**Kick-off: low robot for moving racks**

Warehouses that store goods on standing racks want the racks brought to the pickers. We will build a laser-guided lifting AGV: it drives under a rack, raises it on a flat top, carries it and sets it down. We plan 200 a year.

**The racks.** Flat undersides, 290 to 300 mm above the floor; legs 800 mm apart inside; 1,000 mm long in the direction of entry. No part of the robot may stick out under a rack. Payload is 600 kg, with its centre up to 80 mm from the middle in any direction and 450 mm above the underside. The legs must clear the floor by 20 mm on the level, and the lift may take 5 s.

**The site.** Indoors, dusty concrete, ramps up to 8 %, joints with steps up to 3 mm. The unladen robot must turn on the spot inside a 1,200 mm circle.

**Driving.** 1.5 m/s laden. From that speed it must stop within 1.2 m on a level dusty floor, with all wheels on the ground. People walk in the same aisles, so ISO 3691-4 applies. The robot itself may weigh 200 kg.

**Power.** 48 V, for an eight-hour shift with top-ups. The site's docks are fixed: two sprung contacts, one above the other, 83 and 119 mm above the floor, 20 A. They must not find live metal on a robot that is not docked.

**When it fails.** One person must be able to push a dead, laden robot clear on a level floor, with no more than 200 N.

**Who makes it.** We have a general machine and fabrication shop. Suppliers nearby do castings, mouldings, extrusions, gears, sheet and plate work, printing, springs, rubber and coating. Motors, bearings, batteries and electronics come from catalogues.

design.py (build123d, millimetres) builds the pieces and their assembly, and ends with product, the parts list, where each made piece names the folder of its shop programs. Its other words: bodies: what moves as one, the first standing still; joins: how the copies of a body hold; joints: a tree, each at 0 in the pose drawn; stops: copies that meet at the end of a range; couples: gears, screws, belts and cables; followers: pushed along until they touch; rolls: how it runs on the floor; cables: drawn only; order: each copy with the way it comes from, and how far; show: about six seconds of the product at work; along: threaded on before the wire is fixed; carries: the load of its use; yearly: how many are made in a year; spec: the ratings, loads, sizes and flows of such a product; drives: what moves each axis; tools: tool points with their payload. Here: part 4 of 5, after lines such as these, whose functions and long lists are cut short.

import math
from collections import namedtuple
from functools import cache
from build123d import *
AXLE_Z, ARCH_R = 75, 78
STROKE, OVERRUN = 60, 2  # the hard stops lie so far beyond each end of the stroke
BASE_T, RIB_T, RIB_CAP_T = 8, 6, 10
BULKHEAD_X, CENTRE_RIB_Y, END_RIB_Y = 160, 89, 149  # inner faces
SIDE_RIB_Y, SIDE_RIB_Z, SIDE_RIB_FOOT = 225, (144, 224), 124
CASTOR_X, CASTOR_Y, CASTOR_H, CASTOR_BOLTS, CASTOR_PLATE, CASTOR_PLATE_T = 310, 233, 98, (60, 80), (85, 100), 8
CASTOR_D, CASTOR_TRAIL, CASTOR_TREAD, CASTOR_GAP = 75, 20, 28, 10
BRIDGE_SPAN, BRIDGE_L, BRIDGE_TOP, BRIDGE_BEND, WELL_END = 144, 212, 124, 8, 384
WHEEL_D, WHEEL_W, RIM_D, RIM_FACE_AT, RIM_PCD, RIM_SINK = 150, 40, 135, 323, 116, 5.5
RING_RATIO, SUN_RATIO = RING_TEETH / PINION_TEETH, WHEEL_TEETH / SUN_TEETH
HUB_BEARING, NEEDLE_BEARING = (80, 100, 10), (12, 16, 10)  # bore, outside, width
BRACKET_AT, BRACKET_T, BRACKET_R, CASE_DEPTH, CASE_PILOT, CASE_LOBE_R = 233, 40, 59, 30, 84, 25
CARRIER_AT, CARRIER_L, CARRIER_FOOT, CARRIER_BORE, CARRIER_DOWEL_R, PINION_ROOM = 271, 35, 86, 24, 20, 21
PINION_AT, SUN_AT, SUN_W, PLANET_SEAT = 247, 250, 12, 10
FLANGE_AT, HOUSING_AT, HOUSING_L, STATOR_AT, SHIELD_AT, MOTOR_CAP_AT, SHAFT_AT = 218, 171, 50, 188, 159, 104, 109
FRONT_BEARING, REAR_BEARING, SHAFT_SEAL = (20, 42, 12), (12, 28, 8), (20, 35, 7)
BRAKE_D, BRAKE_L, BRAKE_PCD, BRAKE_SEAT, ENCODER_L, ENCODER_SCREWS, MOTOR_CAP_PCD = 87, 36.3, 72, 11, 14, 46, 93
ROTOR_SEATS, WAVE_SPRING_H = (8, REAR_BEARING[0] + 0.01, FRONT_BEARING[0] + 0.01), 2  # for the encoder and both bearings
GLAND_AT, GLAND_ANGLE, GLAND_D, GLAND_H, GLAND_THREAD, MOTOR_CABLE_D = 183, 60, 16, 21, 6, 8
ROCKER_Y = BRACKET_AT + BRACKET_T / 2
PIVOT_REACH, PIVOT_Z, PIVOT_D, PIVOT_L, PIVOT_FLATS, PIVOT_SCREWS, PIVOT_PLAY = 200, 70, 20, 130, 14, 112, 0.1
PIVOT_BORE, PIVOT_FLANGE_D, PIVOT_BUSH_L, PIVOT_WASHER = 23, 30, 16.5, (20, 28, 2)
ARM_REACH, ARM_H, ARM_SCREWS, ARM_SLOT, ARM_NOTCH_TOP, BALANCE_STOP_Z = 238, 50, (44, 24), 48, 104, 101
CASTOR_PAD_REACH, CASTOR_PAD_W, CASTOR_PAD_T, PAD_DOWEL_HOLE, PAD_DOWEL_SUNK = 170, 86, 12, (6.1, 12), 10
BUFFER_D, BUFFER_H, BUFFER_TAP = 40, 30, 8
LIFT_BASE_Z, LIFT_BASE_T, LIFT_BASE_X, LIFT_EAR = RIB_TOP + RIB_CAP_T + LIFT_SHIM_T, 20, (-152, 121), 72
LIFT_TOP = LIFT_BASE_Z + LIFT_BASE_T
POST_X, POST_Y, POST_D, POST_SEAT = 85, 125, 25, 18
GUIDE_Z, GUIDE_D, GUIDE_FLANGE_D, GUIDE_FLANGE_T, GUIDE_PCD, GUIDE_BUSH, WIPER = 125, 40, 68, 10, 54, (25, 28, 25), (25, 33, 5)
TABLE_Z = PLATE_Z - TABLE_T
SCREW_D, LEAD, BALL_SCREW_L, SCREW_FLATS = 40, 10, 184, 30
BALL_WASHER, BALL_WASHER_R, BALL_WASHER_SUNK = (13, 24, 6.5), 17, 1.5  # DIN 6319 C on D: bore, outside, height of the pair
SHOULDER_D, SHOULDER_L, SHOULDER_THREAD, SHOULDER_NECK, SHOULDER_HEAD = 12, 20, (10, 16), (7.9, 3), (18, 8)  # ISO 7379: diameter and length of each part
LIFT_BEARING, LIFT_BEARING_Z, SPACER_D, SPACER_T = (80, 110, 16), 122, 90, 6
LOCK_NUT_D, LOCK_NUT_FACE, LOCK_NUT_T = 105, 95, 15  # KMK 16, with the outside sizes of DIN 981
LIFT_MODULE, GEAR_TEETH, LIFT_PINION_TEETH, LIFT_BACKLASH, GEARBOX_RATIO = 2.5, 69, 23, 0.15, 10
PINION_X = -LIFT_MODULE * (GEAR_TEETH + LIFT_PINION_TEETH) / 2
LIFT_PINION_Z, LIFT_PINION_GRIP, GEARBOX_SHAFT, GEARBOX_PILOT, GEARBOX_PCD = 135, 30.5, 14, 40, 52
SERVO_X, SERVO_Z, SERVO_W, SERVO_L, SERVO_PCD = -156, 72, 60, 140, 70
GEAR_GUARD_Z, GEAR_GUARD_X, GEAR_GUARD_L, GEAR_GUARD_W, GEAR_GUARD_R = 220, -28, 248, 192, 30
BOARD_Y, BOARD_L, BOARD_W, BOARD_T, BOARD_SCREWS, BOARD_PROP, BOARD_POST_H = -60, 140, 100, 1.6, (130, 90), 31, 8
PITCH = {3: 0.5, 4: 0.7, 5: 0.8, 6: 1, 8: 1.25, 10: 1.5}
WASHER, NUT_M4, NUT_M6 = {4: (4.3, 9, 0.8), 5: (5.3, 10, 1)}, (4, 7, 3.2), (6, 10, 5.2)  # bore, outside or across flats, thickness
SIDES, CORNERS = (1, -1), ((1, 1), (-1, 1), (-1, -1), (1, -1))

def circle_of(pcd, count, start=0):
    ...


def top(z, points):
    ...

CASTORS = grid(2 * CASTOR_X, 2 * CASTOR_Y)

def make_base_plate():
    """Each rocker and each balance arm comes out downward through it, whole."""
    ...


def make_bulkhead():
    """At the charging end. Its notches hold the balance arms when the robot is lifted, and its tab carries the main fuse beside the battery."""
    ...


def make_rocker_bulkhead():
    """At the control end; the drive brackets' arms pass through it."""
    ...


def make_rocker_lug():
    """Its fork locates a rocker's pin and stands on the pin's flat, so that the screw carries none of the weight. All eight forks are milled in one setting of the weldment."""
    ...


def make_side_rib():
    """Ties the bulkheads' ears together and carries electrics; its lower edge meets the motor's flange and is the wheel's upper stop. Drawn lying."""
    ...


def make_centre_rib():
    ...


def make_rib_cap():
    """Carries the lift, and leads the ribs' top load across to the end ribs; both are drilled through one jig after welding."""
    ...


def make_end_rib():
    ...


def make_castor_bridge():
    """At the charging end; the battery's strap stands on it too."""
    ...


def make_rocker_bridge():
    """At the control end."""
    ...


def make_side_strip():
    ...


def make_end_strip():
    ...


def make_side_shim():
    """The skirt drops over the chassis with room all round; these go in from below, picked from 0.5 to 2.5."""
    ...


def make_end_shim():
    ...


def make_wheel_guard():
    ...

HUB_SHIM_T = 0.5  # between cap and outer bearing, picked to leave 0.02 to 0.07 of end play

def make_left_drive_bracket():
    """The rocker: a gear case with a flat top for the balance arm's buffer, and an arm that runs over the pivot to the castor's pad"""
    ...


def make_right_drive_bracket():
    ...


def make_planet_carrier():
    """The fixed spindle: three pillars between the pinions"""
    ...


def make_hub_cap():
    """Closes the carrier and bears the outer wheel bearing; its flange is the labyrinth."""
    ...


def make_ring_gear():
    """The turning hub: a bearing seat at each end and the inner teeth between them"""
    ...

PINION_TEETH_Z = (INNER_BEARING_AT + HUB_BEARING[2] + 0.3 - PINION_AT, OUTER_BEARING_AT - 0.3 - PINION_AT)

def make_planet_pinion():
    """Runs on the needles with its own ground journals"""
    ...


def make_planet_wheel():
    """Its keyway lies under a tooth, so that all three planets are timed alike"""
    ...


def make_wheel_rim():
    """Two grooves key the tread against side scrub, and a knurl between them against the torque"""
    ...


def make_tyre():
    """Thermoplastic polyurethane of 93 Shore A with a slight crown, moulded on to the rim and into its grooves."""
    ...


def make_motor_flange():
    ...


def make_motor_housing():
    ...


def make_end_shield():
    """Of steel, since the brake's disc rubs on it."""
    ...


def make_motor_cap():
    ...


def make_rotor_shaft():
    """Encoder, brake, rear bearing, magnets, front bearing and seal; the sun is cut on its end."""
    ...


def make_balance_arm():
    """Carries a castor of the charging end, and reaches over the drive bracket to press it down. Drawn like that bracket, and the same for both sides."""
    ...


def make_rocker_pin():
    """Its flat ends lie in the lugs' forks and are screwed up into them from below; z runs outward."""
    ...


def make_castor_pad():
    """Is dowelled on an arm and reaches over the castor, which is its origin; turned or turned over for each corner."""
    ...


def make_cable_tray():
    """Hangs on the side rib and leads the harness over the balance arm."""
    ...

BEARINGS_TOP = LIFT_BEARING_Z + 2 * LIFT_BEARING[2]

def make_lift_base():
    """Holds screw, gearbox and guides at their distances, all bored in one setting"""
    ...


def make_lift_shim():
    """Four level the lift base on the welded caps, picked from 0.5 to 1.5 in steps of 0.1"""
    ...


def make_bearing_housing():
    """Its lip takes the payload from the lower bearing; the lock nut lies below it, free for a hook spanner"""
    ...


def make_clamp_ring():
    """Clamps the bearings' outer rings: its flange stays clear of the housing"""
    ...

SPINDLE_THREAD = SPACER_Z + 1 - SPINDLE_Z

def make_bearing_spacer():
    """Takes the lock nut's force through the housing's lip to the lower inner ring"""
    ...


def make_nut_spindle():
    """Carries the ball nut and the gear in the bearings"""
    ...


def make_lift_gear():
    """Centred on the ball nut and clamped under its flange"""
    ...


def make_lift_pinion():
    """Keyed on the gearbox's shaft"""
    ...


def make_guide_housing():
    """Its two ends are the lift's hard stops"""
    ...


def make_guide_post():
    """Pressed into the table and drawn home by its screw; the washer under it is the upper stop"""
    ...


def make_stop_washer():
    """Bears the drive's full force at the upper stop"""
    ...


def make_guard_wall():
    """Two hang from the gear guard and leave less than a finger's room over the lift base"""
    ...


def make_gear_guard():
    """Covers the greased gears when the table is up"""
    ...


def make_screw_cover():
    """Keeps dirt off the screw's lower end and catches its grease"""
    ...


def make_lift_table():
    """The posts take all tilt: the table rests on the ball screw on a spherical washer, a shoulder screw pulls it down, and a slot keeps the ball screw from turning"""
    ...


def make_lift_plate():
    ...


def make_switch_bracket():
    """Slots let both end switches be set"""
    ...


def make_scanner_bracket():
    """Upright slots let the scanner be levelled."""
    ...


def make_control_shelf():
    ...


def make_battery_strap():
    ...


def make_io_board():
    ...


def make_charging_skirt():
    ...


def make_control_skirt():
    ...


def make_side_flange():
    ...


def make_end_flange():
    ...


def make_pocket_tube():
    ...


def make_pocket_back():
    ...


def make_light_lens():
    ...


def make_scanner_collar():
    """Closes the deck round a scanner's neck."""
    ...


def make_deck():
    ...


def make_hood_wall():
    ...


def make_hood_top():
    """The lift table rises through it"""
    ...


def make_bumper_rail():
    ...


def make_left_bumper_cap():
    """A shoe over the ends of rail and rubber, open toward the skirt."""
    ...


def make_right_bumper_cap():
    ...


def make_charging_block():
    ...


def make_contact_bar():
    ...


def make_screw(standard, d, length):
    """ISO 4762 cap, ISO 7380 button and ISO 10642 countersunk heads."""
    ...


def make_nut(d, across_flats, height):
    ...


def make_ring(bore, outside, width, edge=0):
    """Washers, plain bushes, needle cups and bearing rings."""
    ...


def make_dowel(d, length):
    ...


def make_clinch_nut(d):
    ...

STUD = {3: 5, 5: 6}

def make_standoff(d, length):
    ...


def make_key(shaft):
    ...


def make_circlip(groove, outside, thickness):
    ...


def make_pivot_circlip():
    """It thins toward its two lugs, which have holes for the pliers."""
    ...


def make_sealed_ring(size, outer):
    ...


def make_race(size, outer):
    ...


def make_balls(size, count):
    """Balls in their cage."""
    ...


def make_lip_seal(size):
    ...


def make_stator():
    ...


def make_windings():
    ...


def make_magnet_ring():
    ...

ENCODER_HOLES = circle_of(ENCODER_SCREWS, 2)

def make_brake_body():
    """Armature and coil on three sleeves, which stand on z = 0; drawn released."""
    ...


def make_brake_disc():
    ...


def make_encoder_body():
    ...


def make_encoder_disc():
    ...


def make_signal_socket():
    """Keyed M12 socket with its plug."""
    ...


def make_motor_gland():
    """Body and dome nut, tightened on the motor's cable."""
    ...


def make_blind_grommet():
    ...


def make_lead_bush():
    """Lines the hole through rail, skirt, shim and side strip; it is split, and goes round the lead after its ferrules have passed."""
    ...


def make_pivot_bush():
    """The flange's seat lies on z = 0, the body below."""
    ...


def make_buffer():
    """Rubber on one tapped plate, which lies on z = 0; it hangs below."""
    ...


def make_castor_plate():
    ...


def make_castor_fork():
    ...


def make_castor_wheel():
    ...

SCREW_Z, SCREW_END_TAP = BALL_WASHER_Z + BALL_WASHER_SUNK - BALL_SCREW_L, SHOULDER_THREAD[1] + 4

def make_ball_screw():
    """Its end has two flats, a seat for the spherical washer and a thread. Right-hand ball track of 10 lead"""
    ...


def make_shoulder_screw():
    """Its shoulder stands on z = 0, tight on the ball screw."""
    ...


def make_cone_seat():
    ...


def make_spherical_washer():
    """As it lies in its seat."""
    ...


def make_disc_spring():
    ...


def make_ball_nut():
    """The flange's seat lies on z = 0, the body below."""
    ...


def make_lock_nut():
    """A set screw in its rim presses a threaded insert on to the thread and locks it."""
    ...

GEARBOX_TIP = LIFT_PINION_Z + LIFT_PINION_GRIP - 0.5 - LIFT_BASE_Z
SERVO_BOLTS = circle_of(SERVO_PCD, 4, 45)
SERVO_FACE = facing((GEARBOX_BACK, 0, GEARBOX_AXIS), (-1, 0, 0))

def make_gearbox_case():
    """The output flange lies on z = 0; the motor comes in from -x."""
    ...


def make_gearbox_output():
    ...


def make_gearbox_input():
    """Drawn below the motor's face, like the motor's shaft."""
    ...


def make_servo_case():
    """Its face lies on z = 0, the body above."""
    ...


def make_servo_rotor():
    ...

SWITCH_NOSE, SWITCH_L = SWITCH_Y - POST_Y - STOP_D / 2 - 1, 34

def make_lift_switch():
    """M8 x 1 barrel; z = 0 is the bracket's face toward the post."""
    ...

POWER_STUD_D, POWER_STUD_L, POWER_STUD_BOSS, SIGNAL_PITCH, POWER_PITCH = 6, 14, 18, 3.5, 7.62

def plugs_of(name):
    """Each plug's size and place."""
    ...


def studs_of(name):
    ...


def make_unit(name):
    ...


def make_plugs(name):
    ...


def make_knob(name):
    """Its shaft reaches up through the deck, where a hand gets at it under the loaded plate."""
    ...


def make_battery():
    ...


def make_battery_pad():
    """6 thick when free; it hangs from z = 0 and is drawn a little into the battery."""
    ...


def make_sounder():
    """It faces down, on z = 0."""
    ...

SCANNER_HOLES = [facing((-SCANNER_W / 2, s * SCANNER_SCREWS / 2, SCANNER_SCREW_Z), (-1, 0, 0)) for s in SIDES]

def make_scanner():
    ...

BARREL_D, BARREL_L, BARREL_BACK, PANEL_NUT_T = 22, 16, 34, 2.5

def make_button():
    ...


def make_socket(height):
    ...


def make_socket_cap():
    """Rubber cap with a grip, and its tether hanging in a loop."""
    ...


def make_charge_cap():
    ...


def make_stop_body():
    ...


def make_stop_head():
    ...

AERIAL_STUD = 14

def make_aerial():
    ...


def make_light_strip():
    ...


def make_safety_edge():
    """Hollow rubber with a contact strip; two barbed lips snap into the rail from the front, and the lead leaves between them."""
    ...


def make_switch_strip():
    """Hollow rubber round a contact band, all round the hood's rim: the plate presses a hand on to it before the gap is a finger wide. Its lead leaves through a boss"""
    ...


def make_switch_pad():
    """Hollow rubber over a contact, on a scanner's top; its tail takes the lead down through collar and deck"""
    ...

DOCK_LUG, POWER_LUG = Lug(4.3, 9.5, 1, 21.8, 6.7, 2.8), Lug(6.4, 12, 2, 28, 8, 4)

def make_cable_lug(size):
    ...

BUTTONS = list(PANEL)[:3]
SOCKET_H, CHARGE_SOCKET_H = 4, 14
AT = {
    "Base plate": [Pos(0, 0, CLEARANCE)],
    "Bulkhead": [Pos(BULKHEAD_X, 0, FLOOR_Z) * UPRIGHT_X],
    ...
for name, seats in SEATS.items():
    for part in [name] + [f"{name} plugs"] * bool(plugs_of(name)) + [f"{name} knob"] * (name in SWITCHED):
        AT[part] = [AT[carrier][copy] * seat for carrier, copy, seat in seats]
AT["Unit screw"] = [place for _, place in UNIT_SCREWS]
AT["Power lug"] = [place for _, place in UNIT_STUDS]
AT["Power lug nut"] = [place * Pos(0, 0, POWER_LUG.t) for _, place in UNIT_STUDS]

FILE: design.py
# Every screw goes in with medium threadlocker, but for those in plastics and the two terminals.
CAP, BUTTON, SUNK = "ISO4762", "ISO7380", "ISO10642"
SCREWS = {
    "Castor screw": (CAP, 8, 16), "Carrier screw": (CAP, 8, 20), "Hub screw": (CAP, 5, 35), "Rim screw": (CAP, 5, 40), "Tie bolt": (CAP, 5, 80),
    "Brake screw": (CAP, 4, 45), "Encoder screw": (CAP, 3, 8), "Motor cap screw": (CAP, 4, 60), "Pivot screw": (CAP, 8, 30), "Arm screw": (CAP, 8, 60), "Buffer screw": (SUNK, 8, 25),
    "Cable tray screw": (CAP, 5, 8), "Wheel guard screw": (CAP, 5, 8), "Screw cover screw": (CAP, 4, 10), "Lift bolt": (CAP, 8, 30),
    "Gearbox screw": (CAP, 5, 30), "Servo screw": (CAP, 5, 16), "Pinion screw": (CAP, 5, 12), "Housing screw": (CAP, 6, 30), "Ball nut screw": (CAP, 8, 45),
    "Gear guard screw": (BUTTON, 5, 10), "Guide screw": (CAP, 6, 25), "Stop screw": (CAP, 8, 20), "Post screw": (SUNK, 10, 30),
    "Plate screw": (CAP, 6, 25), "Switch bracket screw": (CAP, 5, 8), "Unit screw": (CAP, 4, 8), "Strap screw": (CAP, 5, 8),
    "Scanner foot screw": (CAP, 4, 8), "Scanner screw": (CAP, 4, 10), "Shelf screw": (CAP, 5, 8), "Board screw": (CAP, 3, 6),
    "Sounder screw": (CAP, 4, 10), "Bar screw": (SUNK, 4, 12), "Terminal screw": (SUNK, 4, 30), "Block screw": (CAP, 5, 20), "Rail screw": (BUTTON, 5, 12), "Deck screw": (BUTTON, 4, 6),
    "Bumper cap screw": (BUTTON, 3, 5), "Collar screw": (BUTTON, 3, 5),
}


def placed(name, piece=None):
    """The copies of a piece, or of the screw of that name."""
    return [place * (make_screw(*SCREWS[name]) if piece is None else piece) for place in AT[name]]


if __name__ == "__main__":
    assembly = Compound(children=[
        *placed("Base plate", make_base_plate()),  # Base plate
        *placed("Bulkhead", make_bulkhead()),  # Bulkhead
        *placed("Rocker bulkhead", make_rocker_bulkhead()),  # Rocker bulkhead
        *placed("Rocker lug", make_rocker_lug()),  # Rocker lug
        *placed("Side rib", make_side_rib()),  # Side rib
        *placed("Centre rib", make_centre_rib()),  # Centre rib
        *placed("Rib cap", make_rib_cap()),  # Rib cap
        *placed("End rib", make_end_rib()),  # End rib
        *placed("Castor bridge", make_castor_bridge()),  # Castor bridge
        *placed("Rocker bridge", make_rocker_bridge()),  # Rocker bridge
        *placed("Side strip", make_side_strip()),  # Side strip
        *placed("End strip", make_end_strip()),  # End strip
        *placed("Castor plate", make_castor_plate()),  # Castor plate
        *placed("Castor fork", make_castor_fork()),  # Castor fork
        *placed("Castor wheel", make_castor_wheel()),  # Castor wheel
        *placed("Castor screw"),  # Castor screw
        *placed("Left drive bracket", make_left_drive_bracket()),  # Left drive bracket
        *placed("Right drive bracket", make_right_drive_bracket()),  # Right drive bracket
        *placed("Planet carrier", make_planet_carrier()),  # Planet carrier
        *placed("Carrier screw"),  # Carrier screw
        *placed("Carrier dowel", make_dowel(5, 12)),  # Carrier dowel
        *placed("Cap dowel", make_dowel(5, 12)),  # Cap dowel
        *placed("Carrier needle bearing", make_ring(*NEEDLE_BEARING, 0.3)),  # Carrier needle bearing
        *placed("Cap needle bearing", make_ring(*NEEDLE_BEARING, 0.3)),  # Cap needle bearing
        *placed("Hub shim", make_ring(HUB_BEARING[0] + 0.1, CARRIER_FOOT, HUB_SHIM_T)),  # Hub shim
        *placed("Hub cap", make_hub_cap()),  # Hub cap
        *placed("Hub screw"),  # Hub screw
        *placed("Wheel bearing inner ring", make_race(HUB_BEARING, False)),  # Wheel bearing inner ring
        *placed("Wheel bearing outer ring", make_race(HUB_BEARING, True)),  # Wheel bearing outer ring
        *placed("Wheel bearing balls", make_balls(HUB_BEARING, 24)),  # Wheel bearing balls
        *placed("Ring gear", make_ring_gear()),  # Ring gear
        *placed("Wheel rim", make_wheel_rim()),  # Wheel rim
        *placed("Tyre", make_tyre()),  # Tyre
        *placed("Rim screw"),  # Rim screw
        *placed("Planet pinion", make_planet_pinion()),  # Planet pinion
        *placed("Planet wheel", make_planet_wheel()),  # Planet wheel
        *placed("Planet key", make_key(PLANET_SEAT)),  # Planet key
        *placed("Planet circlip", make_circlip(PLANET_SEAT - 0.4, 13.5, 1)),  # Planet circlip
        *placed("Motor flange", make_motor_flange()),  # Motor flange
        *placed("Shaft seal", make_lip_seal(SHAFT_SEAL)),  # Shaft seal
        *placed("Motor housing", make_motor_housing()),  # Motor housing
        *placed("Stator", make_stator()),  # Stator
        *placed("Stator windings", make_windings()),  # Stator windings
        *placed("Rotor shaft", make_rotor_shaft()),  # Rotor shaft
        *placed("Magnet ring", make_magnet_ring()),  # Magnet ring
        *placed("Brake key", make_key(BRAKE_SEAT)),  # Brake key
        *placed("Front bearing inner ring", make_sealed_ring(FRONT_BEARING, False)),  # Front bearing inner ring
        *placed("Front bearing outer ring", make_sealed_ring(FRONT_BEARING, True)),  # Front bearing outer ring
        *placed("Rear bearing inner ring", make_sealed_ring(REAR_BEARING, False)),  # Rear bearing inner ring
        *placed("Rear bearing outer ring", make_sealed_ring(REAR_BEARING, True)),  # Rear bearing outer ring
        *placed("Wave spring", make_ring(22, 27, WAVE_SPRING_H)),  # Wave spring
        *placed("End shield", make_end_shield()),  # End shield
        *placed("Tie bolt"),  # Tie bolt
        *placed("Brake", make_brake_body()),  # Brake
        *placed("Brake disc", make_brake_disc()),  # Brake disc
        *placed("Brake screw"),  # Brake screw
        *placed("Encoder", make_encoder_body()),  # Encoder
        *placed("Encoder disc", make_encoder_disc()),  # Encoder disc
        *placed("Encoder screw"),  # Encoder screw
        *placed("Motor cap", make_motor_cap()),  # Motor cap
        *placed("Cap grommet", make_blind_grommet()),  # Cap grommet
        *placed("Motor cap screw"),  # Motor cap screw
        *placed("Motor gland", make_motor_gland()),  # Motor gland
        *placed("Signal socket", make_signal_socket()),  # Signal socket
        *placed("Brake socket", make_signal_socket()),  # Brake socket
        *placed("Balance arm", make_balance_arm()),  # Balance arm
        *placed("Buffer", make_buffer()),  # Buffer
        *placed("Buffer screw"),  # Buffer screw
        *placed("Rocker pin", make_rocker_pin()),  # Rocker pin
        *placed("Pivot bush", make_pivot_bush()),  # Pivot bush
        *placed("Pivot washer", make_ring(PIVOT_WASHER[0] + 0.1, *PIVOT_WASHER[1:])),  # Pivot washer
        *placed("Pivot circlip", make_pivot_circlip()),  # Pivot circlip
        *placed("Pivot screw"),  # Pivot screw
        *placed("Castor pad", make_castor_pad()),  # Castor pad
        *placed("Pad dowel", make_dowel(6, 2 * PAD_DOWEL_SUNK)),  # Pad dowel
        *placed("Arm screw"),  # Arm screw
        *placed("Cable tray", make_cable_tray()),  # Cable tray
        *placed("Cable tray screw"),  # Cable tray screw
        *placed("Wheel guard", make_wheel_guard()),  # Wheel guard
        *placed("Wheel guard screw"),  # Wheel guard screw
        *placed("Screw cover", make_screw_cover()),  # Screw cover
        *placed("Screw cover screw"),  # Screw cover screw
        *placed("Lift base", make_lift_base()),  # Lift base
        *placed("Lift dowel", make_dowel(6, 20)),  # Lift dowel
        *placed("Lift shim", make_lift_shim()),  # Lift shim
        *placed("Lift bolt"),  # Lift bolt
        *placed("Gearbox", make_gearbox_case()),  # Gearbox
        *placed("Gearbox output", make_gearbox_output()),  # Gearbox output
        *placed("Gearbox input", make_gearbox_input()),  # Gearbox input
        *placed("Gearbox screw"),  # Gearbox screw
        *placed("Lift servo", make_servo_case()),  # Lift servo
        *placed("Lift servo rotor", make_servo_rotor()),  # Lift servo rotor
        *placed("Servo screw"),  # Servo screw
        *placed("Lift pinion", make_lift_pinion()),  # Lift pinion
        *placed("Pinion washer", make_ring(5.3, 20, 2)),  # Pinion washer
        *placed("Pinion screw"),  # Pinion screw
        *placed("Bearing housing", make_bearing_housing()),  # Bearing housing
        *placed("Lift bearing inner ring", make_race(LIFT_BEARING, False)),  # Lift bearing inner ring
        *placed("Lift bearing outer ring", make_race(LIFT_BEARING, True)),  # Lift bearing outer ring
        *placed("Lift bearing balls", make_balls(LIFT_BEARING, 24)),  # Lift bearing balls
        *placed("Clamp ring", make_clamp_ring()),  # Clamp ring
        *placed("Housing screw"),  # Housing screw
        *placed("Nut spindle", make_nut_spindle()),  # Nut spindle
        *placed("Bearing spacer", make_bearing_spacer()),  # Bearing spacer
        *placed("Spindle lock nut", make_lock_nut()),  # Spindle lock nut
        *placed("Lift gear", make_lift_gear()),  # Lift gear
        *placed("Ball nut", make_ball_nut()),  # Ball nut
        *placed("Ball screw", make_ball_screw()),  # Ball screw
        *placed("Ball nut screw"),  # Ball nut screw
        *placed("Guard standoff", make_standoff(5, GEAR_GUARD_Z - LIFT_TOP)),  # Guard standoff
        *placed("Gear guard", make_gear_guard()),  # Gear guard
        *placed("Guard wall", make_guard_wall()),  # Guard wall
        *placed("Gear guard screw"),  # Gear guard screw
        *placed("Guide housing", make_guide_housing()),  # Guide housing
        *placed("Guide bush", make_ring(POST_D + 0.06, *GUIDE_BUSH[1:], 0.5)),  # Guide bush
        *placed("Post wiper", make_lip_seal(WIPER)),  # Post wiper
        *placed("Guide screw"),  # Guide screw
        *placed("Guide post", make_guide_post()),  # Guide post
        *placed("Stop washer", make_stop_washer()),  # Stop washer
        *placed("Stop screw"),  # Stop screw
        *placed("Lift table", make_lift_table()),  # Lift table
        *placed("Post screw"),  # Post screw
        *placed("Cone seat", make_cone_seat()),  # Cone seat
        *placed("Spherical washer", make_spherical_washer()),  # Spherical washer
        *placed("Screw end spring", make_disc_spring()),  # Screw end spring
        *placed("Screw end screw", make_shoulder_screw()),  # Screw end screw
        *placed("Plate dowel", make_dowel(8, 16)),  # Plate dowel
        *placed("Lift plate", make_lift_plate()),  # Lift plate
        *placed("Plate screw"),  # Plate screw
        *placed("Switch bracket", make_switch_bracket()),  # Switch bracket
        *placed("Switch bracket screw"),  # Switch bracket screw
        *placed("Lift switch", make_lift_switch()),  # Lift switch
        *placed("Switch back nut", make_nut(8, 13, 4)),  # Switch back nut
        *placed("Switch front nut", make_nut(8, 13, 4)),  # Switch front nut
        *placed("Servo drive", make_unit("Servo drive")),  # Servo drive
        *placed("Converter", make_unit("Converter")),  # Converter
        *placed("Distribution block", make_unit("Distribution block")),  # Distribution block
        *placed("Contactor", make_unit("Contactor")),  # Contactor
        *placed("Isolator", make_unit("Isolator")),  # Isolator
        *placed("Main fuse", make_unit("Main fuse")),  # Main fuse
        *placed("Charge relay", make_unit("Charge relay")),  # Charge relay
        *placed("Safety controller", make_unit("Safety controller")),  # Safety controller
        *placed("Brake module", make_unit("Brake module")),  # Brake module
        *placed("Brake chopper", make_unit("Brake chopper")),  # Brake chopper
        *placed("Precharge module", make_unit("Precharge module")),  # Precharge module
        *placed("Reserve battery", make_unit("Reserve battery")),  # Reserve battery
        *placed("Release switch", make_unit("Release switch")),  # Release switch
        *placed("Network switch", make_unit("Network switch")),  # Network switch
        *placed("Radio", make_unit("Radio")),  # Radio
        *placed("Computer", make_unit("Computer")),  # Computer
        *placed("Servo drive plugs", make_plugs("Servo drive")),  # Servo drive plugs
        *placed("Converter plugs", make_plugs("Converter")),  # Converter plugs
        *placed("Distribution block plugs", make_plugs("Distribution block")),  # Distribution block plugs
        *placed("Contactor plugs", make_plugs("Contactor")),  # Contactor plugs
        *placed("Charge relay plugs", make_plugs("Charge relay")),  # Charge relay plugs
        *placed("Safety controller plugs", make_plugs("Safety controller")),  # Safety controller plugs
        *placed("Brake module plugs", make_plugs("Brake module")),  # Brake module plugs
        *placed("Brake chopper plugs", make_plugs("Brake chopper")),  # Brake chopper plugs
        *placed("Precharge module plugs", make_plugs("Precharge module")),  # Precharge module plugs
        *placed("Reserve battery plugs", make_plugs("Reserve battery")),  # Reserve battery plugs
        *placed("Network switch plugs", make_plugs("Network switch")),  # Network switch plugs
        *placed("Radio plugs", make_plugs("Radio")),  # Radio plugs
        *placed("Computer plugs", make_plugs("Computer")),  # Computer plugs
        *placed("Isolator knob", make_knob("Isolator")),  # Isolator knob
        *placed("Release switch knob", make_knob("Release switch")),  # Release switch knob
        *placed("Unit screw"),  # Unit screw
        *placed("Battery", make_battery()),  # Battery
        *placed("Battery plugs", make_plugs("Battery")),  # Battery plugs
        *placed("Power lug", make_cable_lug(POWER_LUG)),  # Power lug
        *placed("Power lug nut", make_nut(*NUT_M6)),  # Power lug nut
        *placed("Battery strap", make_battery_strap()),  # Battery strap
        *placed("Battery pad", make_battery_pad()),  # Battery pad
        *placed("Strap screw"),  # Strap screw
        *placed("Scanner bracket", make_scanner_bracket()),  # Scanner bracket
        *placed("Scanner foot screw"),  # Scanner foot screw
        *placed("Scanner", make_scanner()),  # Scanner
        *placed("Switch pad", make_switch_pad()),  # Switch pad
        *placed("Scanner screw"),  # Scanner screw
        *placed("Control shelf", make_control_shelf()),  # Control shelf
        *placed("Computer nut", make_clinch_nut(4)),  # Computer nut
        *placed("Board nut", make_clinch_nut(3)),  # Board nut
        *placed("Shelf screw"),  # Shelf screw
        *placed("Board standoff", make_standoff(3, BOARD_POST_H)),  # Board standoff
        *placed("IO board", make_io_board()),  # IO board
        *placed("Board screw"),  # Board screw
        *placed("Sounder", make_sounder()),  # Sounder
        *placed("Sounder screw"),  # Sounder screw
        *placed("Charging skirt", make_charging_skirt()),  # Charging skirt
        *placed("Control skirt", make_control_skirt()),  # Control skirt
        *placed("Side flange", make_side_flange()),  # Side flange
        *placed("End flange", make_end_flange()),  # End flange
        *placed("Pocket tube", make_pocket_tube()),  # Pocket tube
        *placed("Pocket back", make_pocket_back()),  # Pocket back
        *placed("Light lens", make_light_lens()),  # Light lens
        *placed("Light strip", make_light_strip()),  # Light strip
        *placed("Reset button", make_button()),  # Reset button
        *placed("Start button", make_button()),  # Start button
        *placed("Stop button", make_button()),  # Stop button
        *placed("Service socket", make_socket(SOCKET_H)),  # Service socket
        *placed("Pendant socket", make_socket(SOCKET_H)),  # Pendant socket
        *placed("Emergency stop", make_stop_body()),  # Emergency stop
        *placed("Charge socket", make_socket(CHARGE_SOCKET_H)),  # Charge socket
        *placed("Reset button light", make_ring(14, 19, 1.5)),  # Reset button light
        *placed("Start button light", make_ring(14, 19, 1.5)),  # Start button light
        *placed("Stop button light", make_ring(14, 19, 1.5)),  # Stop button light
        *placed("Service socket cap", make_socket_cap()),  # Service socket cap
        *placed("Pendant socket cap", make_socket_cap()),  # Pendant socket cap
        *placed("Charge socket cap", make_charge_cap()),  # Charge socket cap
        *placed("Emergency stop head", make_stop_head()),  # Emergency stop head
        *placed("Panel nut", make_nut(BARREL_D, 26, PANEL_NUT_T)),  # Panel nut
        *placed("Aerial", make_aerial()),  # Aerial
        *placed("Aerial nut", make_nut(12, 15, PANEL_NUT_T)),  # Aerial nut
        *placed("Charging block", make_charging_block()),  # Charging block
        *placed("Contact bar", make_contact_bar()),  # Contact bar
        *placed("Bar screw"),  # Bar screw
        *placed("Terminal screw"),  # Terminal screw
        *placed("Terminal washer", make_ring(*WASHER[4])),  # Terminal washer
        *placed("Terminal nut", make_nut(*NUT_M4)),  # Terminal nut
        *placed("Cable lug", make_cable_lug(DOCK_LUG)),  # Cable lug
        *placed("Lug nut", make_nut(*NUT_M4)),  # Lug nut
        *placed("Block washer", make_ring(*WASHER[5])),  # Block washer
        *placed("Block screw"),  # Block screw
        *placed("Block nut", make_nut(5, 8, 4.7)),  # Block nut
        *placed("Side shim", make_side_shim()),  # Side shim
        *placed("End shim", make_end_shim()),  # End shim
        *placed("Bumper rail", make_bumper_rail()),  # Bumper rail
        *placed("Rail screw"),  # Rail screw
        *placed("Lead grommet", make_lead_bush()),  # Lead grommet
        *placed("Safety edge", make_safety_edge()),  # Safety edge
        *placed("Left bumper cap", make_left_bumper_cap()),  # Left bumper cap
        *placed("Right bumper cap", make_right_bumper_cap()),  # Right bumper cap
        *placed("Bumper cap screw"),  # Bumper cap screw
        *placed("Deck", make_deck()),  # Deck
        *placed("Hood wall", make_hood_wall()),  # Hood wall
        *placed("Hood top", make_hood_top()),  # Hood top
        *placed("Switch strip", make_switch_strip()),  # Switch strip
        *placed("Scanner collar", make_scanner_collar()),  # Scanner collar
        *placed("Collar screw"),  # Collar screw
        *placed("Deck screw"),  # Deck screw
    ])


# ================================================================ The product
def every(*names):
    return [f"{name}-{k + 1}" for name in names for k in range(len(AT[name]))]


def share(k, of, *names):
    """The k-th of so many equal shares of each piece's copies."""
    return [copy for name in names for count in [len(AT[name]) // of] for copy in every(name)[k * count:(k + 1) * count]]


def place_of(copy):
    name, _, number = copy.rpartition("-")
    return AT[name][int(number) - 1]


def rounded(vector, digits=4):
    return [round(v, digits) + 0 for v in vector]


def way_of(place):
    return rounded(Plane(place).z_dir)


def thread(male, d, pitch, start, end):
    return {"male": male, "d": d, "pitch": pitch, "from": rounded(start), "to": rounded(end)}


def tapped_holes(places, d, depth):
    return [thread(False, d, PITCH[d], place.position, (place * Pos(0, 0, -depth)).position) for place in places]


def along_z(male, d, pitch, low, high):
    return [thread(male, d, pitch, (0, 0, low), (0, 0, high))]


def made(material, finish, *names, **more):
    return {name: {"folder": name.lower().replace(" ", "_"), "material": material, "finish": finish, **more} for name in names}


def bought(label, *parts):
    """One unit as sold: (piece, material, finish, grams, and any threads) for each of its parts."""
    return {name: {"bought": label, "material": material, "finish": finish, "grams": grams, **({"threads": threads[0]} if threads else {})} for name, material, finish, grams, *threads in parts}


def standoff(name, d, length, grams):
    return bought(f"hexagon standoff M{d} x {length}, male and female", (name, "steel", "zinc steel", grams, along_z(True, d, PITCH[d], -STUD[d], 0) + along_z(False, d, PITCH[d], length, length - 2 * d)))


def large_bearing(name, label, grams):
    return bought(label, *[(f"{name} {part}", "bearing steel", finish, round(grams * part_of)) for part, finish, part_of in (("inner ring", "ground steel", 0.4), ("outer ring", "ground steel", 0.46), ("balls", "bright steel", 0.14))])


def electric(name, label, material, finish, grams, knob=None):
    studs = [thread(True, POWER_STUD_D, PITCH[POWER_STUD_D], place.position, (place * Pos(0, 0, POWER_STUD_L)).position) for place in studs_of(name).values()]
    plugs = round(sum(math.prod(size) for size, _ in plugs_of(name).values()) / 500)  # about 2 g a cm3
    return bought(label, (name, material, finish, grams, *[studs] * bool(studs)), *[(f"{name} plugs", "pa6", "green plastic", plugs)] * bool(plugs), *[(f"{name} knob", "pa6", knob, 25)] * bool(knob))


STEEL, SHEET, ALLOY, ALLOY_SHEET, ORANGE, BLACK = "mild steel S235", "steel DC01", "aluminium 6061-T6", "aluminium 5754", "#e8481c paint", "black paint"
CHASSIS = ["Base plate", "Centre rib", "Bulkhead", "Rocker bulkhead", "End rib", "Rocker lug", "Castor bridge", "Rocker bridge", "Side strip", "End strip", "Rib cap", "Side rib"]
BARREL_THREAD = along_z(True, BARREL_D, 1, -BARREL_L, 0)
PIECES = {
    **made(STEEL, BLACK, *CHASSIS),
    **made(SHEET, BLACK, "Wheel guard", "Scanner collar"),
    **made(ALLOY_SHEET, BLACK, "Deck", "Hood wall", "Hood top"),
    **made(ALLOY_SHEET, ORANGE, "Charging skirt", "Control skirt", "Pocket back"),
    **made(ALLOY, ORANGE, "Side flange", "End flange", "Pocket tube"),
    **made(SHEET, "zinc steel", "Cable tray", "Gear guard", "Guard wall", "Switch bracket", "Scanner bracket", "Control shelf", "Battery strap", "Lift shim", "Side shim", "End shim"),
    **made(ALLOY, "aluminium", "Left drive bracket", "Right drive bracket", "Balance arm", "Wheel rim", "Motor flange", "Lift base", "Guide housing"),
    **made(ALLOY, "anodised aluminium", "Motor cap", "Motor housing"),
    **made(ALLOY, BLACK, "Lift plate"),
    **made("aluminium 6063-T6", BLACK, "Bumper rail"),
    **made("steel C45", "#9c9480 nickel", "Hub cap"),
    **made("steel C45", "blackened steel", "Planet carrier", "End shield", "Bearing housing", "Clamp ring", "Bearing spacer", "Lift gear", "Lift pinion", "Stop washer"),
    **made("steel C45", "blackened steel", "Nut spindle", threads=along_z(True, LIFT_BEARING[0], 2, 0, SPINDLE_THREAD)),
    **made("alloy steel 42CrMo4", "steel", "Ring gear", "Rotor shaft"),
    **made("case-hardening steel 16MnCr5", "steel", "Planet pinion", "Planet wheel"),
    **made("hardened shaft steel", "chrome", "Guide post", "Rocker pin"),
    **made("structural steel S355", "blackened steel", "Lift table"),
    **made("structural steel S355", "zinc steel", "Castor pad"),
    **made("TPU", "#d6d01e plastic", "Tyre"),
    **made("PA12", "black plastic", "Left bumper cap", "Right bumper cap"),
    **made("acetal (POM)", "black plastic", "Screw cover"),
    **made("acrylic", "#4ff0d8 plastic", "Light lens"),
    **made("phenolic laminate", "#4cc890 plastic", "Charging block"),
    **made("copper", "silver", "Contact bar"),
    **made("FR4", "green", "IO board"),
    **{name: {"bought": f"{standard} M{d}x{length}", "finish": "stainless steel" if name in ("Deck screw", "Bar screw") else "blackened steel"} for name, (standard, d, length) in SCREWS.items()},
    **{name: {"bought": label, "material": "brass", "finish": "nickel"} for name, label in {  # these carry current
        "Terminal screw": "ISO10642 M4x30", "Terminal washer": "ISO7089 M4", "Terminal nut": "ISO4032 M4", "Lug nut": "ISO4032 M4", "Power lug nut": "ISO4032 M6"}.items()},
    **{name: {"bought": label} for label, names in {
        "ISO2338 5x12": ("Carrier dowel", "Cap dowel"), "ISO2338 6x20": ("Lift dowel", "Pad dowel"), "ISO2338 8x16": ("Plate dowel",),
        "ISO4035 M8x1": ("Switch back nut", "Switch front nut"), "ISO4032 M5": ("Block nut",), "ISO7089 M5": ("Block washer",),
        "CLINCH M4": ("Computer nut",), "CLINCH M3": ("Board nut",),
        "BEARING 6004": ("Front bearing inner ring", "Front bearing outer ring"), "BEARING 6001": ("Rear bearing inner ring", "Rear bearing outer ring")}.items() for name in names},
    **standoff("Guard standoff", 5, GEAR_GUARD_Z - LIFT_TOP, 29), **standoff("Board standoff", 3, BOARD_POST_H, 2),
    **large_bearing("Wheel bearing", "thin section bearing 80 x 100 x 10, radial, sealed, 15 kN", 152),
    **large_bearing("Lift bearing", "angular contact ball bearing 71916, 80 x 110 x 16, 30 kN", 370),
    **bought("drawn cup needle bearing HK1210, 12 x 16 x 10", ("Carrier needle bearing", "bearing steel", "bright steel", 4.6)),
    **bought("drawn cup needle bearing HK1210, 12 x 16 x 10, for the cap", ("Cap needle bearing", "bearing steel", "bright steel", 4.6)),
    **bought("parallel key DIN6885 A 3 x 3 x 10, steel C45", ("Planet key", "steel C45", "bright steel", 0.7)),
    **bought("parallel key DIN6885 A 4 x 4 x 10, steel C45", ("Brake key", "steel C45", "bright steel", 1.2)),
    "Planet circlip": {"bought": "shaft circlip DIN 471 10 x 1, groove 9.6 x 1.1", "material": "spring steel", "finish": "blackened spring steel", "grams": 0.4, "flexible": True},
    "Pivot circlip": {"bought": "shaft circlip DIN 471 20 x 1.2, groove 19 x 1.3", "material": "spring steel", "finish": "blackened spring steel", "grams": 1.3},
    **bought("shim ring 20 x 28 x 2, steel, DIN 988", ("Pivot washer", "steel", "bright steel", 4.7)),
    **bought("bearing shim ring 80 x 86 x 0.5, picked in steps of 0.05", ("Hub shim", "steel", "bright steel", 3)),
    **bought("spherical washer DIN 6319 C 13 with conical seat D 14.2, 38 kN", ("Spherical washer", "case-hardened steel", "blackened steel", 7), ("Cone seat", "case-hardened steel", "blackened steel", 9)),
    **bought("shoulder screw 12 x 20, M10, ISO 7379, 12.9", ("Screw end screw", "alloy steel 42CrMo4", "blackened steel", 40, along_z(True, SHOULDER_THREAD[0], 1.5, -SHOULDER_NECK[1], -SHOULDER_THREAD[1]))),

    **bought("disc spring DIN 2093 B, 25 x 12.2 x 0.9, 1.6 high when free, 710 N at 1.2", ("Screw end spring", "spring steel", "blackened spring steel", 2.6)),
    **bought("rubber stop buffer 40 x 30, one plate tapped M8, 70 Shore A, 300 N/mm, 2200 N", ("Buffer", "rubber NR", "black rubber", 62, along_z(False, 8, PITCH[8], 0, -BUFFER_TAP))),
    **bought("wave spring for a 28 bearing bore, 4.5 free, 67 N at 2", ("Wave spring", "spring steel", "blackened spring steel", 0.8)),
    **bought("rotary shaft seal 20 x 35 x 7, type A, nbr", ("Shaft seal", "rubber NBR", "black rubber", 9)),
    **bought("rod wiper 25 x 33 x 5, nbr", ("Post wiper", "rubber NBR", "black rubber", 2)),
    **bought("blind rubber grommet 12.5 x 3", ("Cap grommet", "rubber", "black rubber", 1)),
    **bought("long split rubber grommet 10 x 12, bore 4.2", ("Lead grommet", "rubber", "black rubber", 1.2)),
    **bought("flanged composite bush 20 x 23 x 16.5, flange 30", ("Pivot bush", "mild steel strip with sintered bronze and PTFE lining", "tin", 16)),
    **bought("wrapped composite bush 25 x 28 x 25", ("Guide bush", "mild steel strip with sintered bronze and PTFE lining", "bronze", 23)),
    **bought("shaft end washer 5.3 x 20 x 2", ("Pinion washer", "steel", "zinc steel", 5)),
    **bought("slotted lock nut KMK 16, M80 x 2, 105 x 15, with locking screw", ("Spindle lock nut", "steel C45", "blackened steel", 400, along_z(False, LIFT_BEARING[0], 2, 0, LOCK_NUT_T))),
    **bought("frameless servo motor 85 x 23, bore 51, 48 V, 750 W, 2.4 N m at 3000 rpm, 6.7 N m peak",
             ("Stator", "laminated silicon steel", "steel", 291), ("Stator windings", "copper, potted", "copper", 170), ("Magnet ring", "steel ring with neodymium magnets", "nickel", 191)),
    **bought("spring-applied brake 2.5 N m, 24 V, 20 W, bore 11, 87 x 36.3",
             ("Brake", "mild steel S235", "zinc steel", 820, tapped_holes(top(BRAKE_L, ENCODER_HOLES), 3, 7)), ("Brake disc", "steel hub, aluminium disc with linings", "black linings", 80)),
    **bought("modular optical encoder 2500 lines with commutation tracks, 5 V, bore 8", ("Encoder", "pbt", "black plastic", 20), ("Encoder disc", "aluminium", "aluminium", 4)),
    **bought("brass cable gland M16 x 1.5, cable 5 to 9 mm, IP68", ("Motor gland", "brass", "nickel", 26, along_z(True, GLAND_D, 1.5, -GLAND_THREAD, 0))),
    **bought("self-adhesive EPDM foam pad 40 x 30 x 6", ("Battery pad", "foam", "black foam", 1)),
    **bought("circular connector M12 with keyed plug, 17 pins, 30 V, 1.5 A", ("Signal socket", "nickel brass", "nickel", 25, along_z(True, 12, 1, -4, 0))),
    **bought("circular connector M12 with keyed plug, 4 pins, 60 V, 4 A", ("Brake socket", "nickel brass", "nickel", 25, along_z(True, 12, 1, -4, 0))),
    **bought("twin-wheel swivel castor for AGVs, 75 x 28 polyurethane, plate 100 x 85, 400 kg",
             ("Castor plate", "steel", "zinc steel", 720), ("Castor fork", "steel", "zinc steel", 410), ("Castor wheel", "polyurethane on steel", "dark red plastic", 440)),
    **bought("ball screw and nut 40 x 10, 184 long, end machined, 52.9 kN",
             ("Ball screw", "bearing steel", "bright steel", 1680, tapped_holes(top(BALL_SCREW_L - BALL_WASHER_SUNK, [(0, 0)]), SHOULDER_THREAD[0], SCREW_END_TAP)), ("Ball nut", "bearing steel", "grey steel", 1471)),
    **bought("right-angle planetary gearbox 60, 10 to 1, 15 N m",
             ("Gearbox", "aluminium", "black paint", 1150, tapped_holes(top(0, circle_of(GEARBOX_PCD, 4, 45)), 5, 12) + tapped_holes([SERVO_FACE * Pos(p) for p in SERVO_BOLTS], 5, 10)),
             ("Gearbox output", "steel", "bright steel", 420, tapped_holes(top(GEARBOX_TIP, [(0, 0)]), 5, 14)), ("Gearbox input", "steel", "bright steel", 130)),
    **bought("servo motor 60, 48 V, 400 W, 1.27 N m at 3000 rpm, with encoder and a 24 V 7 W brake on its own plug", ("Lift servo", "aluminium", "black paint", 1450), ("Lift servo rotor", "steel", "bright steel", 350)),
    **bought("inductive proximity switch M8, 24 V, 2 mm", ("Lift switch", "nickel brass", "nickel", 15, along_z(True, 8, 1, -SWITCH_NOSE, SWITCH_L - SWITCH_NOSE))),
    **electric("Battery", "lithium iron phosphate battery 48 V 30 Ah with protection circuit, thermistors and wake input", "steel case", "#2a4f9c paint", 15000),
    **electric("Servo drive", "servo drive 48 V 20 A, 60 A peak, CAN, with two-channel STO, 24 V logic input and encoder output", "aluminium", "dark grey paint", 420),
    **electric("Converter", "potted DC converter 48 V to 24 V, 200 W, fused, 74 x 74 x 32", "aluminium", "aluminium", 320),
    **electric("Main fuse", "fuse holder with MIDI fuse 58 V 60 A and two M6 studs", "pa6", "black plastic", 60),
    **electric("Isolator", "load-break isolator switch 48 V 100 A, 60 x 54 x 62, box clamps for 25 mm2, with extension shaft and removable knob", "pa6", "black plastic", 260, knob="red plastic"),
    **electric("Release switch", "rotary cam switch 24 V 10 A, 2 NO + 1 NC, 43 x 43 x 55, with extension shaft and removable knob", "pa6", "black plastic", 120, knob="black plastic"),
    **electric("Reserve battery", "nickel metal hydride pack 24 V 2 Ah, 20 AA cells, with trickle charger and fuse, 98 x 63 x 56", "abs", "light grey plastic", 640),
    **electric("Brake chopper", "brake chopper 58 V with resistor 1.5 ohm, 3 kJ a stop, 115 x 70 x 28", "aluminium", "aluminium", 450),
    **electric("Precharge module", "precharge module 48 V, 22 ohm, with coil output 24 V", "pbt", "black plastic", 80),
    **electric("Brake module", "two-channel safe brake module 24 V, three outputs of 2 A with varistors, release input", "pa6", "yellow plastic", 130),
    **electric("Contactor", "sealed DC contactor 48 V 100 A with two M6 studs and mirror contact, coil 24 V 4 W with suppressor, 48 x 42 x 68", "pbt", "black plastic", 240),
    **electric("Distribution block", "power distribution box 48 V 100 A, 150 x 84 x 36, a live and a switched bus, four M6 studs and seven fused two-pole outlets", "pa6", "grey plastic", 520),
    **electric("Charge relay", "two-pole charge relay 60 V 30 A, coil 24 V 2 W, 52 x 34 x 50", "pbt", "black plastic", 130),
    **electric("Safety controller", "safety controller PL d, 24 V 5 W, 140 x 104 x 40, with inputs for edges, pads, scanners and two encoders, and safe outputs", "pa6", "yellow plastic", 420),
    **electric("Network switch", "Ethernet switch, 5 ports, 24 V 4 W, with power on the ports", "aluminium", "dark blue paint", 190),
    **electric("Radio", "wireless LAN client 24 V 5 W, two aerials, 115 x 77 x 26", "aluminium", "light grey paint", 300),
    **electric("Computer", "navigation computer 24 V 18 W, Ethernet and CAN, with gyro", "aluminium", "black paint", 750),
    **bought("loudspeaker sounder 52 x 52 x 32, 24 V 3 W", ("Sounder", "abs", "black plastic", 105)),
    **bought("laser scanner 270 degrees, 24 V 4 W, with two safety outputs and inputs for eight fields", ("Scanner", "aluminium and polycarbonate", "black plastic", 200, tapped_holes(SCANNER_HOLES, 4, 9))),
    **{name: piece for button, colour in zip(BUTTONS, ("orange", "green", "red")) for name, piece in bought(
        f"push button 22 mm, momentary, flush, 2 NO, 5 A, lit {colour} 24 V", (button, "stainless steel 304", "stainless steel", 34, BARREL_THREAD), (f"{button} light", "pc", f"{colour} plastic", 0.3)).items()},
    **{name: piece for socket, label in (("Service socket", "RJ45 service socket"), ("Pendant socket", "pendant socket, 8 pins, 24 V"), ("Charge socket", "charging socket, 2 shrouded contacts, 60 V 30 A")) for name, piece in bought(
        f"{label}, 22 mm, with tethered cap", (socket, "nickel brass", "nickel", 45, BARREL_THREAD), (f"{socket} cap", "rubber", "black rubber", 4)).items()},
    **bought("emergency stop switch for a 22 mm hole, low mushroom head of 40, latching, 2 NC, with plug", ("Emergency stop", "pa6", "black plastic", 42, BARREL_THREAD), ("Emergency stop head", "pa6", "#e0203c plastic", 14)),
    **bought("hex lock nut M22x1, 26 across flats, 2.5 high", ("Panel nut", "nickel brass", "nickel", 5, along_z(False, BARREL_D, 1, 0, PANEL_NUT_T))),
    **bought("puck aerial 2.4 and 5 GHz, 46 x 15", ("Aerial", "abs", "black plastic", 35, along_z(True, 12, 1, -AERIAL_STUD, 0))),
    **bought("hex lock nut M12x1, 15 across flats, 2.5 high", ("Aerial nut", "nickel brass", "nickel", 2, along_z(False, 12, 1, 0, PANEL_NUT_T))),
    **bought("flexible LED strip, green and amber, 24 V 2 W", ("Light strip", "pvc", "white plastic", 10)),
    **bought("contact safety edge 25 high with 8k2 resistor, snap-in foot, formed to the rail", ("Safety edge", "rubber EPDM", "black rubber", 430)),
    **bought("self-adhesive switch strip 10 x 10 with 8k2 resistor, 2.2 m", ("Switch strip", "rubber EPDM", "black rubber", 170)),
    **bought("self-adhesive switch pad 50 x 5 with 8k2 resistor and moulded tail, 3 of overtravel", ("Switch pad", "rubber EPDM", "black rubber", 9)),
    **bought("insulated ring lug M4 for 4 to 6 mm2, 48 A", ("Cable lug", "copper", "tin", 1.7)),
    **bought("tubular cable lug M6 for 10 mm2, 90 A, with shrink sleeve", ("Power lug", "copper", "tin", 5)),
}

# ---- What moves as one. The cages of the large bearings turn at about half speed; they go with their outer rings here
NAMES = ("left", "right")
BODIES = {"frame": ["Base plate-1"],
          "lift": every("Lift table", "Lift plate", "Ball screw", "Guide post", "Stop washer", "Stop screw", "Post screw", "Cone seat", "Spherical washer", "Screw end spring", "Screw end screw", "Plate dowel", "Plate screw"),
          "lift nut": every("Nut spindle", "Bearing spacer", "Spindle lock nut", "Lift bearing inner ring", "Lift gear", "Ball nut", "Ball nut screw"),
          "lift pinion": every("Lift pinion", "Gearbox output", "Pinion washer", "Pinion screw"),
          "lift rotor": every("Lift servo rotor", "Gearbox input")}
JOINTS = [{"name": "lift", "type": "slide", "on": "frame", "moves": "lift", "at": [0, 0, TABLE_Z], "axis": [0, 0, 1], "range": [-OVERRUN, STROKE + OVERRUN]}]


def hinge(name, on, at, axis):
    return {"name": name, "type": "hinge", "on": on, "moves": name, "at": rounded(at), "axis": axis}


JOINTS += [hinge("lift nut", "frame", (0, 0, BEARINGS_TOP), [0, 0, 1]), hinge("lift pinion", "frame", (PINION_X, 0, LIFT_BASE_Z), [0, 0, 1]), hinge("lift rotor", "frame", (SERVO_X, 0, SERVO_Z), [1, 0, 0])]
LIFT_RATIO = GEAR_TEETH / LIFT_PINION_TEETH
COUPLES = [{"follows": "lift nut", "drive": "lift", "ratio": -360 / LEAD, "between": ["Ball nut-1", "Ball screw-1"], "unit": True},
           {"follows": "lift pinion", "drive": "lift nut", "ratio": -LIFT_RATIO, "between": ["Lift pinion-1", "Lift gear-1"]},
           {"follows": "lift rotor", "drive": "lift pinion", "ratio": GEARBOX_RATIO, "between": ["Gearbox input-1", "Gearbox output-1"], "unit": True}]
# Lift: 1.27 N m x 30 at 80 % gives 19 kN for a load of 6.3 kN, and 2700 rpm gives 15 mm/s; the gearbox sets the peak. The brake holds four times the load.
#   The drive lowers with a third of its current. Should it still run on to the lower stop with all 24 kN, the shoulder screw's neck bears 490 MPa of its 1100.
# Brakes: 2 x 2.5 N m give 940 N, which the dusty floor still holds: with 160 N of drag, 1.4 m/s2 and 0.82 m from full speed. A slope of 9 % pulls with 710 N.
DRIVES = [{"joint": "lift", "by": ["Lift servo-1", "Lift servo rotor-1"], "rated": 19000, "peak": 24000, "speed": 15, "brake": True}]
STOPS = [{"joint": "lift", "at": -OVERRUN, "between": ["Lift table-1", "Guide housing-1"]}, {"joint": "lift", "at": STROKE + OVERRUN, "between": ["Stop washer-1", "Guide housing-1"]}]


def swing(reach, rise, height):
    """The angle that brings a rocker's point, so far from the pivot and above it, up to a height."""
    return round(math.degrees(math.asin((height - PIVOT_Z) / math.hypot(reach, rise)) - math.atan2(rise, reach)), 2)


def castor_end(k):
    """What an arm carries beyond its pivot."""
    return share(k, 4, "Pivot bush", "Castor pad", "Pad dowel", "Arm screw", "Castor plate", "Castor screw")


PAD_STOP = swing(CASTOR_X + CASTOR_PLATE[0] / 2 - PIVOT_REACH, CASTOR_H + CASTOR_PAD_T - PIVOT_Z, BRIDGE_TOP - RIB_T)  # a castor rises
ROCK = [-swing(PIVOT_REACH, AXLE_Z - PIVOT_Z, SIDE_RIB_Z[0] - BRACKET_R), PAD_STOP]
BALANCE = [-PAD_STOP, -swing(PIVOT_REACH - BULKHEAD_X, BALANCE_STOP_Z - PIVOT_Z, CASTOR_H)]
BRACKETS, ROCKER_CORNERS, BALANCE_CORNERS, ROLLING, FOLLOWERS = every("Left drive bracket", "Right drive bracket"), (1, 2), (0, 3), [], []
ARMS, ARM_BODIES = ["Balance arm-1", *BRACKETS, "Balance arm-2"], ["left balance", "left drive", "right drive", "right balance"]  # corner by corner
for k, (side, s) in enumerate(zip(NAMES, SIDES)):
    drive, balance, wheel, rotor, axis = f"{side} drive", f"{side} balance", f"{side} wheel", f"{side} rotor", [0, 1, 0]
    BODIES[balance] = share(k, 2, "Balance arm", "Buffer", "Buffer screw") + castor_end(BALANCE_CORNERS[k])
    BODIES[drive] = [BRACKETS[k], *castor_end(ROCKER_CORNERS[k])]
    BODIES[drive] += share(k, 2, "Planet carrier", "Carrier screw", "Carrier dowel", "Cap dowel", "Carrier needle bearing", "Cap needle bearing", "Hub shim", "Hub cap", "Hub screw",
                           "Wheel bearing inner ring", "Motor flange", "Shaft seal", "Motor housing", "Stator", "Stator windings", "Front bearing outer ring", "Rear bearing outer ring", "Wave spring",
                           "End shield", "Tie bolt", "Brake", "Brake screw", "Encoder", "Encoder screw", "Motor cap", "Cap grommet", "Motor cap screw", "Motor gland", "Signal socket",
                           "Brake socket")
    BODIES[wheel] = share(k, 2, "Ring gear", "Wheel bearing outer ring", "Wheel bearing balls", "Wheel rim", "Tyre", "Rim screw")
    BODIES[rotor] = share(k, 2, "Rotor shaft", "Magnet ring", "Front bearing inner ring", "Rear bearing inner ring", "Brake key", "Brake disc", "Encoder disc")
    # The floor sets each rocker: on a level one it stands at 0. The robot's weight keeps the balance arm down on it.
    JOINTS += [{**hinge(f"{side} rocker", "frame", (-PIVOT_REACH, s * ROCKER_Y, PIVOT_Z), axis), "moves": drive, "range": ROCK},
               {**hinge(balance, "frame", (PIVOT_REACH, s * ROCKER_Y, PIVOT_Z), axis), "range": BALANCE},
               hinge(wheel, drive, (0, s * (RIM_FACE_AT - WHEEL_W / 2), AXLE_Z), axis), hinge(rotor, drive, (0, s * STATOR_AT, AXLE_Z), axis)]
    for n in range(3):
        planet, pinion = f"{side} planet {n + 1}", f"Planet pinion-{3 * k + n + 1}"
        BODIES[planet] = share(3 * k + n, 6, "Planet pinion", "Planet wheel", "Planet key", "Planet circlip")
        JOINTS.append(hinge(planet, drive, (place_of(pinion) * Pos(0, 0, PINION_TEETH_Z[0])).position, axis))
        COUPLES.append({"follows": planet, "drive": wheel, "ratio": RING_RATIO, "between": [pinion, f"Ring gear-{k + 1}"]})
    COUPLES.append({"follows": rotor, "drive": f"{side} planet 1", "ratio": -SUN_RATIO, "between": [f"Rotor shaft-{k + 1}", f"Planet wheel-{3 * k + 1}"]})
    DRIVES.append({"joint": wheel, "by": [f"Stator-{k + 1}", f"Magnet ring-{k + 1}"], "rated": 32, "peak": 75, "speed": 1146, "brake": True})
    FOLLOWERS.append({"joint": balance, "between": [f"Buffer-{k + 1}", BRACKETS[k]], "toward": -1})
    STOPS += [{"joint": f"{side} rocker", "at": ROCK[0], "between": [f"Motor flange-{k + 1}", f"Side rib-{k + 1}"]},
              {"joint": f"{side} rocker", "at": ROCK[1], "between": [f"Castor pad-{ROCKER_CORNERS[k] + 1}", f"Rocker bridge-{k + 1}"]},
              {"joint": balance, "at": BALANCE[0], "between": [f"Castor pad-{BALANCE_CORNERS[k] + 1}", f"Castor bridge-{k + 1}"]},
              {"joint": balance, "at": BALANCE[1], "between": [f"Balance arm-{k + 1}", "Bulkhead-1"]}]
    ROLLING.append([wheel, f"Tyre-{k + 1}"])
for k, (x, y) in enumerate(CASTORS):
    swivel, wheels = f"castor {k + 1}", f"castor {k + 1} wheels"
    BODIES[swivel], BODIES[wheels] = share(k, 4, "Castor fork"), share(k, 4, "Castor wheel")
    JOINTS += [hinge(swivel, ARM_BODIES[k], (x, y, CASTOR_H - 16), [0, 0, 1]), hinge(wheels, swivel, (x + CASTOR_TRAIL, y, CASTOR_D / 2), [0, 1, 0])]
    ROLLING.append([wheels, *BODIES[wheels]])


# ---- Joins. Welds are MIG fillets, stitched on the sheet and laid from inside on the strips; the skirt's two butt seams are ground flush
def pairs(how, first, second):
    """Joins each copy of the first piece to the copy of the second that has the same share."""
    return [[copy, every(second)[k * len(AT[second]) // len(AT[first])], how] for k, copy in enumerate(every(first))]


BULKHEADS, BRIDGES = every("Bulkhead", "Rocker bulkhead"), ["Castor bridge-1", "Castor bridge-2", "Rocker bridge-2", "Rocker bridge-1"]  # in the order of the end ribs
JOINS = [
    *[join for name in CHASSIS[1:-2] if name != "Rocker lug" for join in pairs("weld", name, "Base plate")],
    *[[rib, wall, "weld"] for rib in every("Centre rib", "Rib cap", "Side rib") for wall in BULKHEADS],
    *[[rib, BULKHEADS[k // 2], "weld"] for k, rib in enumerate(every("End rib"))],
    *[[lug, other, "weld"] for k, lug in enumerate(every("Rocker lug")) for other in (BULKHEADS[k // 4], BRIDGES[k // 2])],
    ["Rib cap-1", "Centre rib-2", "weld"], ["Rib cap-2", "Centre rib-1", "weld"],
    *[[roof, other, "weld"] for k, roof in enumerate(BRIDGES) for other in (BULKHEADS[k // 2], f"End rib-{k + 1}")],
    ["Control skirt-1", "Charging skirt-1", "weld"], ["End flange-1", "Charging skirt-1", "weld"], ["End flange-2", "Control skirt-1", "weld"],
    *pairs("weld", "Side flange", "Charging skirt"), *pairs("weld", "Side flange", "Control skirt"), *pairs("weld", "Pocket tube", "Control skirt"), *pairs("weld", "Pocket back", "Pocket tube"),
    *pairs("weld", "Hood wall", "Deck"), *pairs("weld", "Hood wall", "Hood top"), *pairs("weld", "Guard wall", "Gear guard"),
    *[[f"Light lens-{k + 1}", "Charging skirt-1" if a > 0 else "Control skirt-1", "glue"] for k, (a, _) in enumerate(CORNERS)],
    *pairs("glue", "Light strip", "Light lens"), *pairs("glue", "Battery pad", "Battery strap"), *pairs("glue", "Switch strip", "Hood top"), *pairs("glue", "Switch pad", "Scanner"),
    *pairs("snap", "Safety edge", "Bumper rail"), *pairs("snap", "Pivot circlip", "Rocker pin"), *pairs("press", "Guide post", "Lift table"),
    *pairs("overmould", "Tyre", "Wheel rim"), *pairs("glue", "Stator", "Motor housing"), *pairs("glue", "Magnet ring", "Rotor shaft"),
    *pairs("glue", "Encoder disc", "Rotor shaft"),  # its hub is sold with a set screw
    # Seals, wipers and wrapped bushes are sold oversize, and clinch nuts bite into the sheet; they are drawn at their seats' sizes
    *[join for part, seat in (
        ("Carrier needle bearing", "Planet carrier"), ("Cap needle bearing", "Hub cap"), ("Carrier dowel", "Planet carrier"), ("Cap dowel", "Planet carrier"), ("Planet wheel", "Planet pinion"),
        ("Wheel bearing outer ring", "Ring gear"), ("Shaft seal", "Motor flange"), ("Front bearing inner ring", "Rotor shaft"), ("Rear bearing inner ring", "Rotor shaft"),
        ("Computer nut", "Control shelf"), ("Board nut", "Control shelf"), ("Guide bush", "Guide housing"), ("Post wiper", "Guide housing"), ("Lift dowel", "Rib cap"),
        ("Pad dowel", "Castor pad"), ("Plate dowel", "Lift table"), ("Lift bearing inner ring", "Nut spindle")) for join in pairs("press", part, seat)],
    *[[bush, ARMS[k // 2], "press"] for k, bush in enumerate(every("Pivot bush"))],
]

# ---- Order of assembly
UP, DOWN, EAST, WEST = [0, 0, 1], [0, 0, -1], [1, 0, 0], [-1, 0, 0]


def put(copies, way=None, travel=300):
    return {"put": copies, **({"from": way, "travel": travel} if way else {})}


def moved(copies, *moves):
    return {"put": copies, "path": [rounded(Vector(way) * travel) for way, travel in moves]}


def singly(copies, way=UP):
    return [put([copy], way) for copy in copies]


def fit(copies, travel=300, then=None):
    """Screws, nuts and fittings come in along their own axes, all that point one way in one step."""
    ways = {}
    for copy in copies:
        ways.setdefault(tuple(way_of(place_of(copy))), []).append(copy)
    return [moved(names, (way, travel), (then, 300)) if then else put(names, list(way), travel) for way, names in ways.items()]


def aside(name, way, *steps, travel=300):
    return [{"group": name, "steps": list(steps)}, put([f"@{name}"], way, travel)]
